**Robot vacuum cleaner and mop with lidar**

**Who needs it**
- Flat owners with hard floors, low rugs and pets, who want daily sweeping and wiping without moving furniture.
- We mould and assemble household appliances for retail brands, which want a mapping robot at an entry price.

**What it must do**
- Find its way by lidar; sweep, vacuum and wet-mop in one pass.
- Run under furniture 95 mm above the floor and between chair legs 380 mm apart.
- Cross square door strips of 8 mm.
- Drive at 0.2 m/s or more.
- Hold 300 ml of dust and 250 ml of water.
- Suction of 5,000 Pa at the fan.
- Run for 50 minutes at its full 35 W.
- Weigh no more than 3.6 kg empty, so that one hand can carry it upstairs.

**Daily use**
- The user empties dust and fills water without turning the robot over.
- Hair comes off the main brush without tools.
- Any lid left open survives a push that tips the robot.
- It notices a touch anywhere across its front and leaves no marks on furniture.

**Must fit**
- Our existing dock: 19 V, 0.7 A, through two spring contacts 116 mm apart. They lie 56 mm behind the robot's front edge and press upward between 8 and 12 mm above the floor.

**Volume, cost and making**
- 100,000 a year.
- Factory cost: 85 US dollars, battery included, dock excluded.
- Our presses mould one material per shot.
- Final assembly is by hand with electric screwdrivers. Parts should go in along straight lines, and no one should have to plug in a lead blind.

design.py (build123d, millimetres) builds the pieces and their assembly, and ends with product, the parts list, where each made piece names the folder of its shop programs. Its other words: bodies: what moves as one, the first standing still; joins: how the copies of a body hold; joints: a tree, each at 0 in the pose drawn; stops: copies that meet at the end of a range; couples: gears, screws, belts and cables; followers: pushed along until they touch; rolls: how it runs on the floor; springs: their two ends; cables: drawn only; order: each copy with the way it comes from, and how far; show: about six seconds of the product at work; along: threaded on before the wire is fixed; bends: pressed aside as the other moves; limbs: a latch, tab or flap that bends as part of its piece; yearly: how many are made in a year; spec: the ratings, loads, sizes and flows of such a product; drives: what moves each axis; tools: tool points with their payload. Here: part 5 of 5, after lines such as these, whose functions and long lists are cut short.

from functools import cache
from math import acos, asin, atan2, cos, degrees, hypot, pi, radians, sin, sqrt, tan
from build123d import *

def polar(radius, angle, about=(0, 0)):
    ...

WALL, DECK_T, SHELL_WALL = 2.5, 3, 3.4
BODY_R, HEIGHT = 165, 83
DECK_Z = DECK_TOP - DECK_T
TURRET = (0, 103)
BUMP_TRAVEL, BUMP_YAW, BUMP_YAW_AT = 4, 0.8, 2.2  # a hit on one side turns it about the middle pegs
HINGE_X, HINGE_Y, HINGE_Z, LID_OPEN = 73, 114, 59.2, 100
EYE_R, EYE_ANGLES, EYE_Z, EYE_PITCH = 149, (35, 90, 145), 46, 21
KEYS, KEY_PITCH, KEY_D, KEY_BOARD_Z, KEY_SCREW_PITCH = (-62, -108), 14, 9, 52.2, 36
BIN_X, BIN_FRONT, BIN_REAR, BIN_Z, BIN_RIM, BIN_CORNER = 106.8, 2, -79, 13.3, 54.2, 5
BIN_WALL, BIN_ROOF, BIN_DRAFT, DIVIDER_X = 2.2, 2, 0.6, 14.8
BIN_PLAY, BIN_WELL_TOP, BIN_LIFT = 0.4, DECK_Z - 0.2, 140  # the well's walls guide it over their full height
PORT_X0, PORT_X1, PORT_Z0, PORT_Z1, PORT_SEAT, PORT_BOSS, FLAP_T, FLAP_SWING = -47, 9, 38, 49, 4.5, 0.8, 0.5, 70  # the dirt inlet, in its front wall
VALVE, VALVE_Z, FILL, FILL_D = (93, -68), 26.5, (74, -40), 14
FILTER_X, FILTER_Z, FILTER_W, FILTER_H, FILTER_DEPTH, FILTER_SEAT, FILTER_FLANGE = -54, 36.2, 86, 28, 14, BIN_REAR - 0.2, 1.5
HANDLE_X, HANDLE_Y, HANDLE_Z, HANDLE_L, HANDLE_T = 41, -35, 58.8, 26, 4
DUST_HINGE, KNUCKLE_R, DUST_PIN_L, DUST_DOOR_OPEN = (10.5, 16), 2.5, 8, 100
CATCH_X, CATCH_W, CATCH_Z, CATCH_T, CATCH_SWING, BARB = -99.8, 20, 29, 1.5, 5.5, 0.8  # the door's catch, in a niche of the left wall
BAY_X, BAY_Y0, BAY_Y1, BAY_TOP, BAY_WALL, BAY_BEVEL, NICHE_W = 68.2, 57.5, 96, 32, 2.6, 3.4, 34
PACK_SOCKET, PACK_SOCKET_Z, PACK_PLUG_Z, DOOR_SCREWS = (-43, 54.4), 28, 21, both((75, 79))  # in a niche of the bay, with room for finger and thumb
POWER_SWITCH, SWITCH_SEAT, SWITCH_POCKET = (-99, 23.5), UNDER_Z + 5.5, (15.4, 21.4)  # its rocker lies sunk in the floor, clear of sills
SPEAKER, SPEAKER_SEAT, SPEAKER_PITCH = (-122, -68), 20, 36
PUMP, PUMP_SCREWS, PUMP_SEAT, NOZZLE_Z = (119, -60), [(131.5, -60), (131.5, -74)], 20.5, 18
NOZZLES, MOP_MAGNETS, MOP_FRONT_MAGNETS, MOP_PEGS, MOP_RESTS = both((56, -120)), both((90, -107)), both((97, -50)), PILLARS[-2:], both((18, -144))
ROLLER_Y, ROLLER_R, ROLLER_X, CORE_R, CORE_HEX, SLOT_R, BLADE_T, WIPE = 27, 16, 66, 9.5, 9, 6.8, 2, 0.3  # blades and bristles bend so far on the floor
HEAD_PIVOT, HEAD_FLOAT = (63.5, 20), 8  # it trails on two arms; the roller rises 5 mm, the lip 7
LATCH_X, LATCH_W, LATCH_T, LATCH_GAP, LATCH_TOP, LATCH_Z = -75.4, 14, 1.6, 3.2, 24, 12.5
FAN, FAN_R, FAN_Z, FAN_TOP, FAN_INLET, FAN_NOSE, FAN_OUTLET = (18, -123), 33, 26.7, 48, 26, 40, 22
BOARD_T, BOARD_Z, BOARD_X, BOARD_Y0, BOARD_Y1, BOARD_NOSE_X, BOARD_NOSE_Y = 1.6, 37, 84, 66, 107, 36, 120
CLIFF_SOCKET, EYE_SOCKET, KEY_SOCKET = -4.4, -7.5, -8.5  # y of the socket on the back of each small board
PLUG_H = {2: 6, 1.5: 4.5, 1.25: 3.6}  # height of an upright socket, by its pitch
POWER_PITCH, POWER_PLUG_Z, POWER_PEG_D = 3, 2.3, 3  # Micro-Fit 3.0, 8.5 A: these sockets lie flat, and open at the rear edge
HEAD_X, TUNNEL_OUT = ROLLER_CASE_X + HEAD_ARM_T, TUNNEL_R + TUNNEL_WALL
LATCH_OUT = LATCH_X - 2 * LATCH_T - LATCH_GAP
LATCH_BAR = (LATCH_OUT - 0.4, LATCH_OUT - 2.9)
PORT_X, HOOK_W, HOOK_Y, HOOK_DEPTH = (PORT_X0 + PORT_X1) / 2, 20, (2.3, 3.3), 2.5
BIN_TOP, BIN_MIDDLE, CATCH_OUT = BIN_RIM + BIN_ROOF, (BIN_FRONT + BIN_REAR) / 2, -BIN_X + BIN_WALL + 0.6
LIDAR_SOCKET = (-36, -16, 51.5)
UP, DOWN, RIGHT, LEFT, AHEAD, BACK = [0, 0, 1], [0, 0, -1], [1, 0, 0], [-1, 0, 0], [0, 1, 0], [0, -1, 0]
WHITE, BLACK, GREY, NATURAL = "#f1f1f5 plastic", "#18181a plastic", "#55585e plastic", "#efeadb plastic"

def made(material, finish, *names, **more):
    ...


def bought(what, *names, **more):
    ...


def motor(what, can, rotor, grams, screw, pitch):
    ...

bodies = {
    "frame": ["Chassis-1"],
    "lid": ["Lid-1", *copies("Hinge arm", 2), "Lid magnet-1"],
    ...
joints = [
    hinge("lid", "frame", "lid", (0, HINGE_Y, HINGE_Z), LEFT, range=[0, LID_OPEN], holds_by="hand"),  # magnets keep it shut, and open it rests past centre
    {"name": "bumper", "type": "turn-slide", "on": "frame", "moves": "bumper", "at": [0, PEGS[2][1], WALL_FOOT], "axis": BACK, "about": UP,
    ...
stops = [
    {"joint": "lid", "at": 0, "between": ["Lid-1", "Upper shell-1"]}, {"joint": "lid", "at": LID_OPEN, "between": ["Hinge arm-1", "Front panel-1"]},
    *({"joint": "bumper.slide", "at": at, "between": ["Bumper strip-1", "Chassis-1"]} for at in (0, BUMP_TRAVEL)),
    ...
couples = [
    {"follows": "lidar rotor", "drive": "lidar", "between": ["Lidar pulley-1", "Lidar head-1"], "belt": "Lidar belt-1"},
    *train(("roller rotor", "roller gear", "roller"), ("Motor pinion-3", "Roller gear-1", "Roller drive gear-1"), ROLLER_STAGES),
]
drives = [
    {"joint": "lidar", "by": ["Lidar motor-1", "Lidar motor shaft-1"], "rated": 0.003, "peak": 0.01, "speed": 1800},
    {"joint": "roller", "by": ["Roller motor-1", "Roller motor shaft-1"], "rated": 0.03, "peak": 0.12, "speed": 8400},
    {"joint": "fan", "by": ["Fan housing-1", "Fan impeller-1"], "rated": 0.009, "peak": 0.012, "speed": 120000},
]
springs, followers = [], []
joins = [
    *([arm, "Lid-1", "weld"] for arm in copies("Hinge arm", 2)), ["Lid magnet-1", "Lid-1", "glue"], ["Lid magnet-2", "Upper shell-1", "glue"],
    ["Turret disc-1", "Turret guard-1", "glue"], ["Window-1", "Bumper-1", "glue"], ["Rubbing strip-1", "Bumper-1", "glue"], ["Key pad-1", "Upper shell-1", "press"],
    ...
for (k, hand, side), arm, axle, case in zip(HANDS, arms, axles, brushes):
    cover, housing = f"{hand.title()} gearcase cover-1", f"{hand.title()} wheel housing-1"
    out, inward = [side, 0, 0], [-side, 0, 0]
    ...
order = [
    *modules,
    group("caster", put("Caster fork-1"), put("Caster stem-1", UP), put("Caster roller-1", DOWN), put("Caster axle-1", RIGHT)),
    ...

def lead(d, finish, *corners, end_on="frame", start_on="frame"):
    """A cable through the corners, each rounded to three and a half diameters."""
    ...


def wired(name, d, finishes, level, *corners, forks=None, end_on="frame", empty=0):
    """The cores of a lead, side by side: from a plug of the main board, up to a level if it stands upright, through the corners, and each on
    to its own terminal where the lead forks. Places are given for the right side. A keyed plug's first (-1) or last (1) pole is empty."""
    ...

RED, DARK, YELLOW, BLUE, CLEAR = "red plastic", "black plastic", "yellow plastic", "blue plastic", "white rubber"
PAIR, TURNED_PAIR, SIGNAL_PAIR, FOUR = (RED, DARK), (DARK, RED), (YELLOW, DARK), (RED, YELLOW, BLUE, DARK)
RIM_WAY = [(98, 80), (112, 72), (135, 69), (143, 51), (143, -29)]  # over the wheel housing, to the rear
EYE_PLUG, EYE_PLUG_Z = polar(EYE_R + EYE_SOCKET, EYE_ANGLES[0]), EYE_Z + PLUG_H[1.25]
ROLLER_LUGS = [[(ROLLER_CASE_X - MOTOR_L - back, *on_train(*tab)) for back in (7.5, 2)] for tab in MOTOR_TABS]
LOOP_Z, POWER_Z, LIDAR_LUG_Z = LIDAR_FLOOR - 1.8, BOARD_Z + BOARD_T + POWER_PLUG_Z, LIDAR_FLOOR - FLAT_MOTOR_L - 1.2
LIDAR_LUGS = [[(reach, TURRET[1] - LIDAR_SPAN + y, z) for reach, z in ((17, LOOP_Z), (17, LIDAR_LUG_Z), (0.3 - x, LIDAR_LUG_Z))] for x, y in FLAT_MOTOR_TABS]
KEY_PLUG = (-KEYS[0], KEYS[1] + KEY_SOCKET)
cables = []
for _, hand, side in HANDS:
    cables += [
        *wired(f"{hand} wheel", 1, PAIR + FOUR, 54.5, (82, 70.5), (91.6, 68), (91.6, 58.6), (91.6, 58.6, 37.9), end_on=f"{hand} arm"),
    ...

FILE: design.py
cables += [
    *wired("roller", 1.3, PAIR, 53, (34, 64), forks=ROLLER_LUGS, end_on="head"),
    *wired("front eye", 0.8, FOUR, LOOP_Z, (-30, 102), (-30, 124), (-24, 134), (-19, EYE_R + EYE_SOCKET, 53), (0, EYE_R + EYE_SOCKET, 53), (0, EYE_R + EYE_SOCKET, EYE_PLUG_Z)),
    *wired("fan", 1, FOUR, 53.5, *RIM_WAY, (142, -60), (112, -100), (70, -117), forks=[[(FAN[0] + x, FAN[1] + y, FAN_TOP + 6.2) for x in (30, 17)] for y in (3, 1, -1, -3)]),
    *wired("pump", 0.8, TURNED_PAIR, 52, *RIM_WAY, (133, -36), (PUMP[0], -44), (PUMP[0], -44, PUMP_SEAT + 8.75)),
    *wired("speaker", 0.8, PAIR, 52, *RIM_WAY, (133, -36), (-SPEAKER[0], -58), (-SPEAKER[0], -58, SPEAKER_SEAT + 22)),
    *wired("keys", 0.8, FOUR, 54.2, *RIM_WAY, (142, -60), (112, -97, 40), (*KEY_PLUG, 39), (*KEY_PLUG, KEY_BOARD_Z - BOARD_T - PLUG_H[1.25])),
    *wired("lidar", 0.8, FOUR, 48, (42, 72), (54, 63), (54, 32), (54, 32, 55), (54, 72, 55), (46, TURRET[1] + LIDAR_SOCKET[1], LIDAR_SOCKET[2]),
           (-LIDAR_SOCKET[0], TURRET[1] + LIDAR_SOCKET[1], LIDAR_SOCKET[2]), empty=1),
    *wired("lidar motor", 0.8, TURNED_PAIR, LOOP_Z, (-28, 81), (-28, 73), (17, 73), forks=LIDAR_LUGS[::-1], empty=-1),
    *wired("battery", 1.5, (DARK, YELLOW, RED), POWER_Z, (26, 47), (-PACK_SOCKET[0], PACK_SOCKET[1], 51), (-PACK_SOCKET[0], PACK_SOCKET[1], BAY_TOP + BAY_WALL + 2)),
    *(lead(1.5, finish, (PACK_SOCKET[0] + x, PACK_SOCKET[1], PACK_PLUG_Z), (PACK_SOCKET[0] + x, PACK_SOCKET[1], z), (-28, BAY_Y0 + 1.2, z), (50, BAY_Y0 + 1.2, z), (57, *end))
      for x, z, end, finish in ((-POWER_PITCH, 12.5, (65.5, 13.2), DARK), (0, 14.1, (63.1, 14.1), YELLOW), (POWER_PITCH, 15.7, (60.9, 15.7), RED))),  # the pack's own lead, 110 long
    *wired("switch", 1.5, (RED, RED), POWER_Z, (62, 48), (80, 30, 45), forks=[[(-POWER_SWITCH[0], y, 44), (-POWER_SWITCH[0], y, SWITCH_SEAT + 17)] for y in (POWER_SWITCH[1] + 3.5, POWER_SWITCH[1] - 3.5)]),
    # Silicone hoses: pick-up in the tank, valve to pump, pump to the two outlets
    lead(3.2, CLEAR, (*VALVE, VALVE_Z + 9), (*VALVE, 47), (66, VALVE[1], 47), (66, VALVE[1], BIN_Z + 4), start_on="container", end_on="container"),
    lead(3.2, CLEAR, (VALVE[0], VALVE[1] - 10, NOZZLE_Z), (VALVE[0], -97, NOZZLE_Z), (PUMP[0], -97, PUMP_SEAT - 3.5), (PUMP[0], PUMP[1] - 24, PUMP_SEAT - 3.5)),
    lead(3.2, CLEAR, (PUMP[0], PUMP[1] - 24, PUMP_SEAT + 4), (PUMP[0], -103, PUMP_SEAT + 2), (*polar(21, 50, NOZZLES[0]), NOZZLE_Z), (*polar(8, 50, NOZZLES[0]), NOZZLE_Z)),
    lead(3.2, CLEAR, *((*place, NOZZLE_Z) for place in (polar(-8, 50, NOZZLES[0]), polar(-37.5, 50, NOZZLES[0]), polar(41, -45, NOZZLES[1]), polar(8, -45, NOZZLES[1])))),
]

LIDAR = "360 degree triangulation lidar unit 5 V 2 W"
FAN_UNIT = "brushless fan motor 14.4 V 24 W 5000 Pa, with impeller, volute and driver"
MICROSWITCH = "microswitch with hinge lever, 20 x 10 x 6.4, 30 V 0.1 A"
SMALL_MICROSWITCH = "microswitch with hinge lever, 12.8 x 6.5 x 5.8, 30 V 0.1 A"

product = {
    "name": "Robot vacuum cleaner and mop with lidar",
    "yearly": 100000,
    "pieces": {
        **made("PC-ABS", WHITE, "Upper shell", "Bumper", "Turret guard"),
        **made("PC", WHITE, "Lid", "Front panel", "Hinge arm"),
        **made("PC-ABS", BLACK, "Chassis", "Bumper strip", "Battery door", "Pivot cap", "Inlet frame", "Sensor baffle", "Infrared shroud"),
        **made("PBT-GF30", BLACK, "Right wheel housing", "Left wheel housing", "Roller housing", "Fan duct", "Exhaust duct"),
        **made("PC-ABS", GREY, "Roller guard", "Handle", "Filter frame", "Mop plate"),
        **made("ABS", GREY, "Roller core"),
        **made("PC", "#0b0b0d plastic", "Window"),
        **made("PC", "clear", "Container", "Container top", "Dust door", "Sensor cap"),
        **made("PBT-GF30", GREY, "Wheel gearcase", "Right gearcase cover", "Left gearcase cover", "Brush gearcase", "Brush gearcase cover", "Roller gearcase", "Roller gearcase cover"),
        **made("acetal (POM)", NATURAL, "Motor pinion", "Wheel second gear", "Wheel output gear", "Brush gear", "Roller drive gear", "Roller drive cap", "Bearing block"),
        **made("PA6", NATURAL, "Wheel first gear", "Brush output gear", "Roller gear", "Roller idle cap", "Caster roller"),
        **made("acetal (POM)", BLACK, "Caster fork", "Wheel hub"),
        **made("PA6", BLACK, "Brush hub"),
        **made("rubber NR", "black rubber", "Tyre", "Bellows"),
        **made("rubber EPDM", "#2b2b2d rubber", "Rubbing strip", "Mouth lip", "Roller blade", "Inlet flap"),
        **made("silicone", "#9fb4c8 rubber", "Fill plug", "Key pad", "Filter seal"),
        **made("foam", "black foam", "Inlet gasket", "Filter gasket", "Fan gasket", "Duct gasket", "Dust door gasket", "Battery pad", "Foam prefilter", "Foam muffler"),
        **made("felt", "grey felt", "Felt washer"),
        **made("fabric", "#8fa3b8 fabric", "Mop cloth"),
        **made("aluminium 5052-H32", "aluminium", "Turret disc"),
        **made("stainless spring steel 301", "stainless steel", "Bumper spring", flexible=True),
        **made("spring steel", "steel", "Wheel spring"),
        **made("brass C260", "nickel", "Charging plate"),
        **made("cold-heading steel C10C", "zinc steel", "Caster stem"),
        **made("FR4", "green", "Main board", "Floor sensor board", "Infrared board", "Key board"),
        **motor("DC motor 370, 12 V 3 W 4600 rpm, with knurled shaft and Hall encoder", "Wheel motor", "Wheel motor shaft", 64, 3, 0.5),
        **motor("DC motor 370, 12 V 6 W 7500 rpm, with knurled shaft", "Roller motor", "Roller motor shaft", 56, 3, 0.5),
        **motor("DC motor 300, 12 V 1 W 6000 rpm, with knurled shaft", "Brush motor", "Brush motor shaft", 23, 2, 0.4),
        **motor("DC motor 300, 5 V 0.5 W 1800 rpm, with knurled shaft", "Lidar motor", "Lidar motor shaft", 22, 2, 0.4),
        **bought(LIDAR, "Lidar base", material="ABS", finish=BLACK, grams=52),
        **bought(LIDAR, "Lidar head", material="ABS", finish="#0b0b0d plastic", grams=78),
        **bought("round-belt pulley 10 mm, bore 2", "Lidar pulley", material="acetal (POM)", finish=NATURAL, grams=0.4),
        **bought("round belt 1.5 x 210", "Lidar belt", material="rubber", finish="black rubber", grams=0.5),  # stretched 8 percent
        **bought("BEARING 6805", "Lidar inner ring", "Lidar outer ring"),
        **bought("BEARING 688", "Wheel inner ring", "Wheel outer ring"),
        **bought("sealed ball bearing MR106-2RS, 6 x 10 x 3", "Roller inner ring", "Roller outer ring", material="bearing steel 100Cr6", finish="steel", grams=0.4),
        **bought(FAN_UNIT, "Fan housing", material="PBT", finish=BLACK, grams=115),
        **bought(FAN_UNIT, "Fan impeller", material="PBT", finish=GREY, grams=40),
        **bought("rubber grommet 4 x 5.4 x 5", "Fan grommet", material="rubber", finish="black rubber", grams=0.2),
        **bought("spacer sleeve 4 x 3.1 x 4.6", "Fan sleeve", material="brass", finish="brass", grams=0.2),
        **bought("3-pole panel connector, 3 mm pitch, 8.5 A", "Battery socket", "Battery plug", material="PA6", finish=NATURAL, grams=0.5),
        **bought("ORING 8x1.5", "Valve seal"),
        **bought("MAGNET 10x2", "Container magnet", "Mop front magnet"),
        **bought("lithium-ion pack 4S1P 18650, 14.4 V 3200 mAh, with protection board and thermistor", "Battery", material="PVC", finish="#2a62c9 plastic", grams=215),
        **bought("peristaltic water pump 12 V 1.5 W", "Water pump", material="ABS", finish=NATURAL, grams=26),
        **bought("self-closing tank valve 8 mm", "Tank valve", material="PP", finish=NATURAL, grams=1),
        **bought("valve socket with seal and barb for 2 mm hose", "Valve socket", material="ABS", finish=NATURAL, grams=1),
        **bought("barbed drip tee for 2 mm hose", "Outlet tee", material="ABS", finish=NATURAL, grams=0.3),
        **bought("barbed drip elbow for 2 mm hose", "Outlet elbow", material="ABS", finish=NATURAL, grams=0.3),
        **bought("pleated filter pack H11, 83 x 25 x 10", "Pleated filter", material="paper", finish="white paper", grams=5),
        **bought("nylon bristle tuft 65 mm", "Bristle tuft", material="PA6", finish=BLACK, grams=0.5, flexible=True),
        **bought("nylon strip brush 132 x 9.5", "Bristle strip", material="PA6", finish=BLACK, grams=1.5, flexible=True),
        **bought("self-adhesive hook tape 130 x 12", "Hook tape", material="PA6", finish=BLACK, grams=0.8),
        **bought("box speaker 8 ohm 1 W", "Speaker", material="ABS", finish=BLACK, grams=14),
        **bought(MICROSWITCH, "Bump switch", material="PBT", finish=BLACK, grams=2),
        **bought(MICROSWITCH, "Bump switch lever", material="stainless steel 304", finish="stainless steel", grams=0.2),
        **bought(SMALL_MICROSWITCH, "Lift switch", material="PBT", finish=BLACK, grams=0.6),
        **bought(SMALL_MICROSWITCH, "Lift switch lever", material="stainless steel 304", finish="stainless steel", grams=0.1),
        **bought("SWITCH rocker", "Power switch"),
        **bought("MAGNET 6x3", "Lid magnet", "Mop magnet"),
        **bought("ISO2338 2x12", "Wheel gear pin", "Brush gear pin", "Roller gear pin"),
        **bought("ISO2338 2x8", "Dust door pin"),
        **bought("knurled pin 3 x 20", "Caster axle", material="stainless steel 304", finish="stainless steel", grams=1.1),
        **bought("DIN6799 3.2", "Caster clip"),
        **bought("ISO7045 M3x5", "Motor screw"),  # all motor screws go in with thread lock
        **bought("ISO7045 M2x4", "Brush motor screw", "Lidar motor screw"),
        **bought("TAPPING 2.9x9.5", "Shell screw", "Hub screw", "Housing screw"),
        **bought("TAPPING 2.9x13", "Fan screw"),
        **bought("TAPPING 2.2x13", "Switch screw"),
        **bought("TAPPING 2.2x9.5", "Panel screw", "Turret screw", "Lidar screw", "Arm screw", "Brush case screw", "Brush cover screw", "Brush screw", "Roller case screw",
                 "Head screw", "Pivot screw", "Duct screw", "Bumper screw", "Handle screw", "Infrared board screw"),

        **bought("TAPPING 2.2x6.5", "Leaf screw", "Pump screw", "Door screw", "Speaker screw", "Board screw", "Floor sensor screw", "Key board screw"),
    },
    "bodies": bodies,
    "joins": joins,
    "joints": joints,
    "stops": stops,
    "couples": couples,
    "drives": drives,
    "springs": springs,
    "followers": followers,
    "bends": [["Bumper spring-1", "Bumper-1"], ["Bellows-1", "Roller housing-1"]],
    "limbs": [*({"name": name, "of": "Key pad-1", "box": [[side * KEY_PITCH / 2 - 6.5, -7, -1.1], [side * KEY_PITCH / 2 + 6.5, 7, DECK_T]],
                 "at": [KEYS[0] + side * (KEY_PITCH / 2 + 6.5), KEYS[1], DECK_Z - 0.5], "axis": [0, -side, 0], "range": [0, 5]} for name, side in (("start key", 1), ("dock key", -1))),
              {"name": "guard latch", "of": "Roller guard-1", "box": [[LATCH_BAR[1], ROLLER_Y - LATCH_W, 0], [LATCH_OUT + LATCH_T + 1, ROLLER_Y + LATCH_W, LATCH_TOP + 1]],
               "at": [LATCH_OUT + LATCH_T + 1, ROLLER_Y, LATCH_TOP - LATCH_T / 2], "axis": BACK, "range": [0, 6.5]},
              {"name": "door catch", "of": "Dust door-1", "box": [[-BIN_X, BIN_MIDDLE - 7, DUST_HINGE[1] + 0.1], [CATCH_OUT + CATCH_T + 1, BIN_MIDDLE + 7, BIN_RIM]],
               "at": [CATCH_OUT + CATCH_T / 2, BIN_MIDDLE, DUST_HINGE[1]], "axis": AHEAD, "range": [0, CATCH_SWING]},
              {"name": "inlet flap", "of": "Inlet flap-1", "box": [[PORT_X0 - 2, PORT_Z0 - 2, -1], [PORT_X1 + 2, PORT_Z1 + 0.2, 2]],
               "at": [PORT_X, BIN_FRONT - BIN_WALL - FLAP_T / 2, PORT_Z1 + 0.2], "axis": LEFT, "range": [0, FLAP_SWING]}],
    "rolls": {"along": AHEAD, "wheels": [["right wheel", "Tyre-1"], ["left wheel", "Tyre-2"], ["caster roller", "Caster roller-1"]]},
    "tools": [{"on": "Container-1", "at": [0, HANDLE_Y, FILTER_Z], "payload_kg": 0.35}],  # a full tank and a full dust room
    "cables": cables,
    "order": order,
    "show": [
        {"move": {"roll": 300, "lidar": 1080, "right brush": 720, "left brush": 720, "roller": -1440, "fan": 3600, "inlet flap": FLAP_SWING}, "seconds": 2, "steady": True},
        {"move": {"bumper.slide": BUMP_TRAVEL, "head": HEAD_FLOAT}, "seconds": 0.3},
        {"move": {"roll": 150, "bumper.slide": 0, "head": 0, "lidar": 1440, "right brush": 1080, "left brush": 1080, "roller": -2160, "fan": 5400, "caster swivel": 180}, "seconds": 1},
        {"move": {"lid": LID_OPEN, "inlet flap": 0}, "seconds": 0.9},
        {"move": {"handle": 90}, "seconds": 0.4},
        {"move": {"container": BIN_LIFT}, "seconds": 0.9},
        {"move": {"door catch": CATCH_SWING}, "seconds": 0.2},
        {"move": {"dust door": 90}, "seconds": 0.6},
    ],
    "spec": {"size": [2 * BODY_R, 2 * BODY_R, HEIGHT], "grams": 3200, "volts": 14.4, "watts": 35,
             "flows": [{"of": "air", "in": [PORT_X, ROLLER_Y + 3, ROLLER_R + TUNNEL_OUT], "out": [FAN[0] + FAN_NOSE + 20, FAN[1] + FAN_R - FAN_OUTLET / 2, (FAN_Z + FAN_TOP) / 2],
                        "open": {"inlet flap": FLAP_SWING}}]},
}
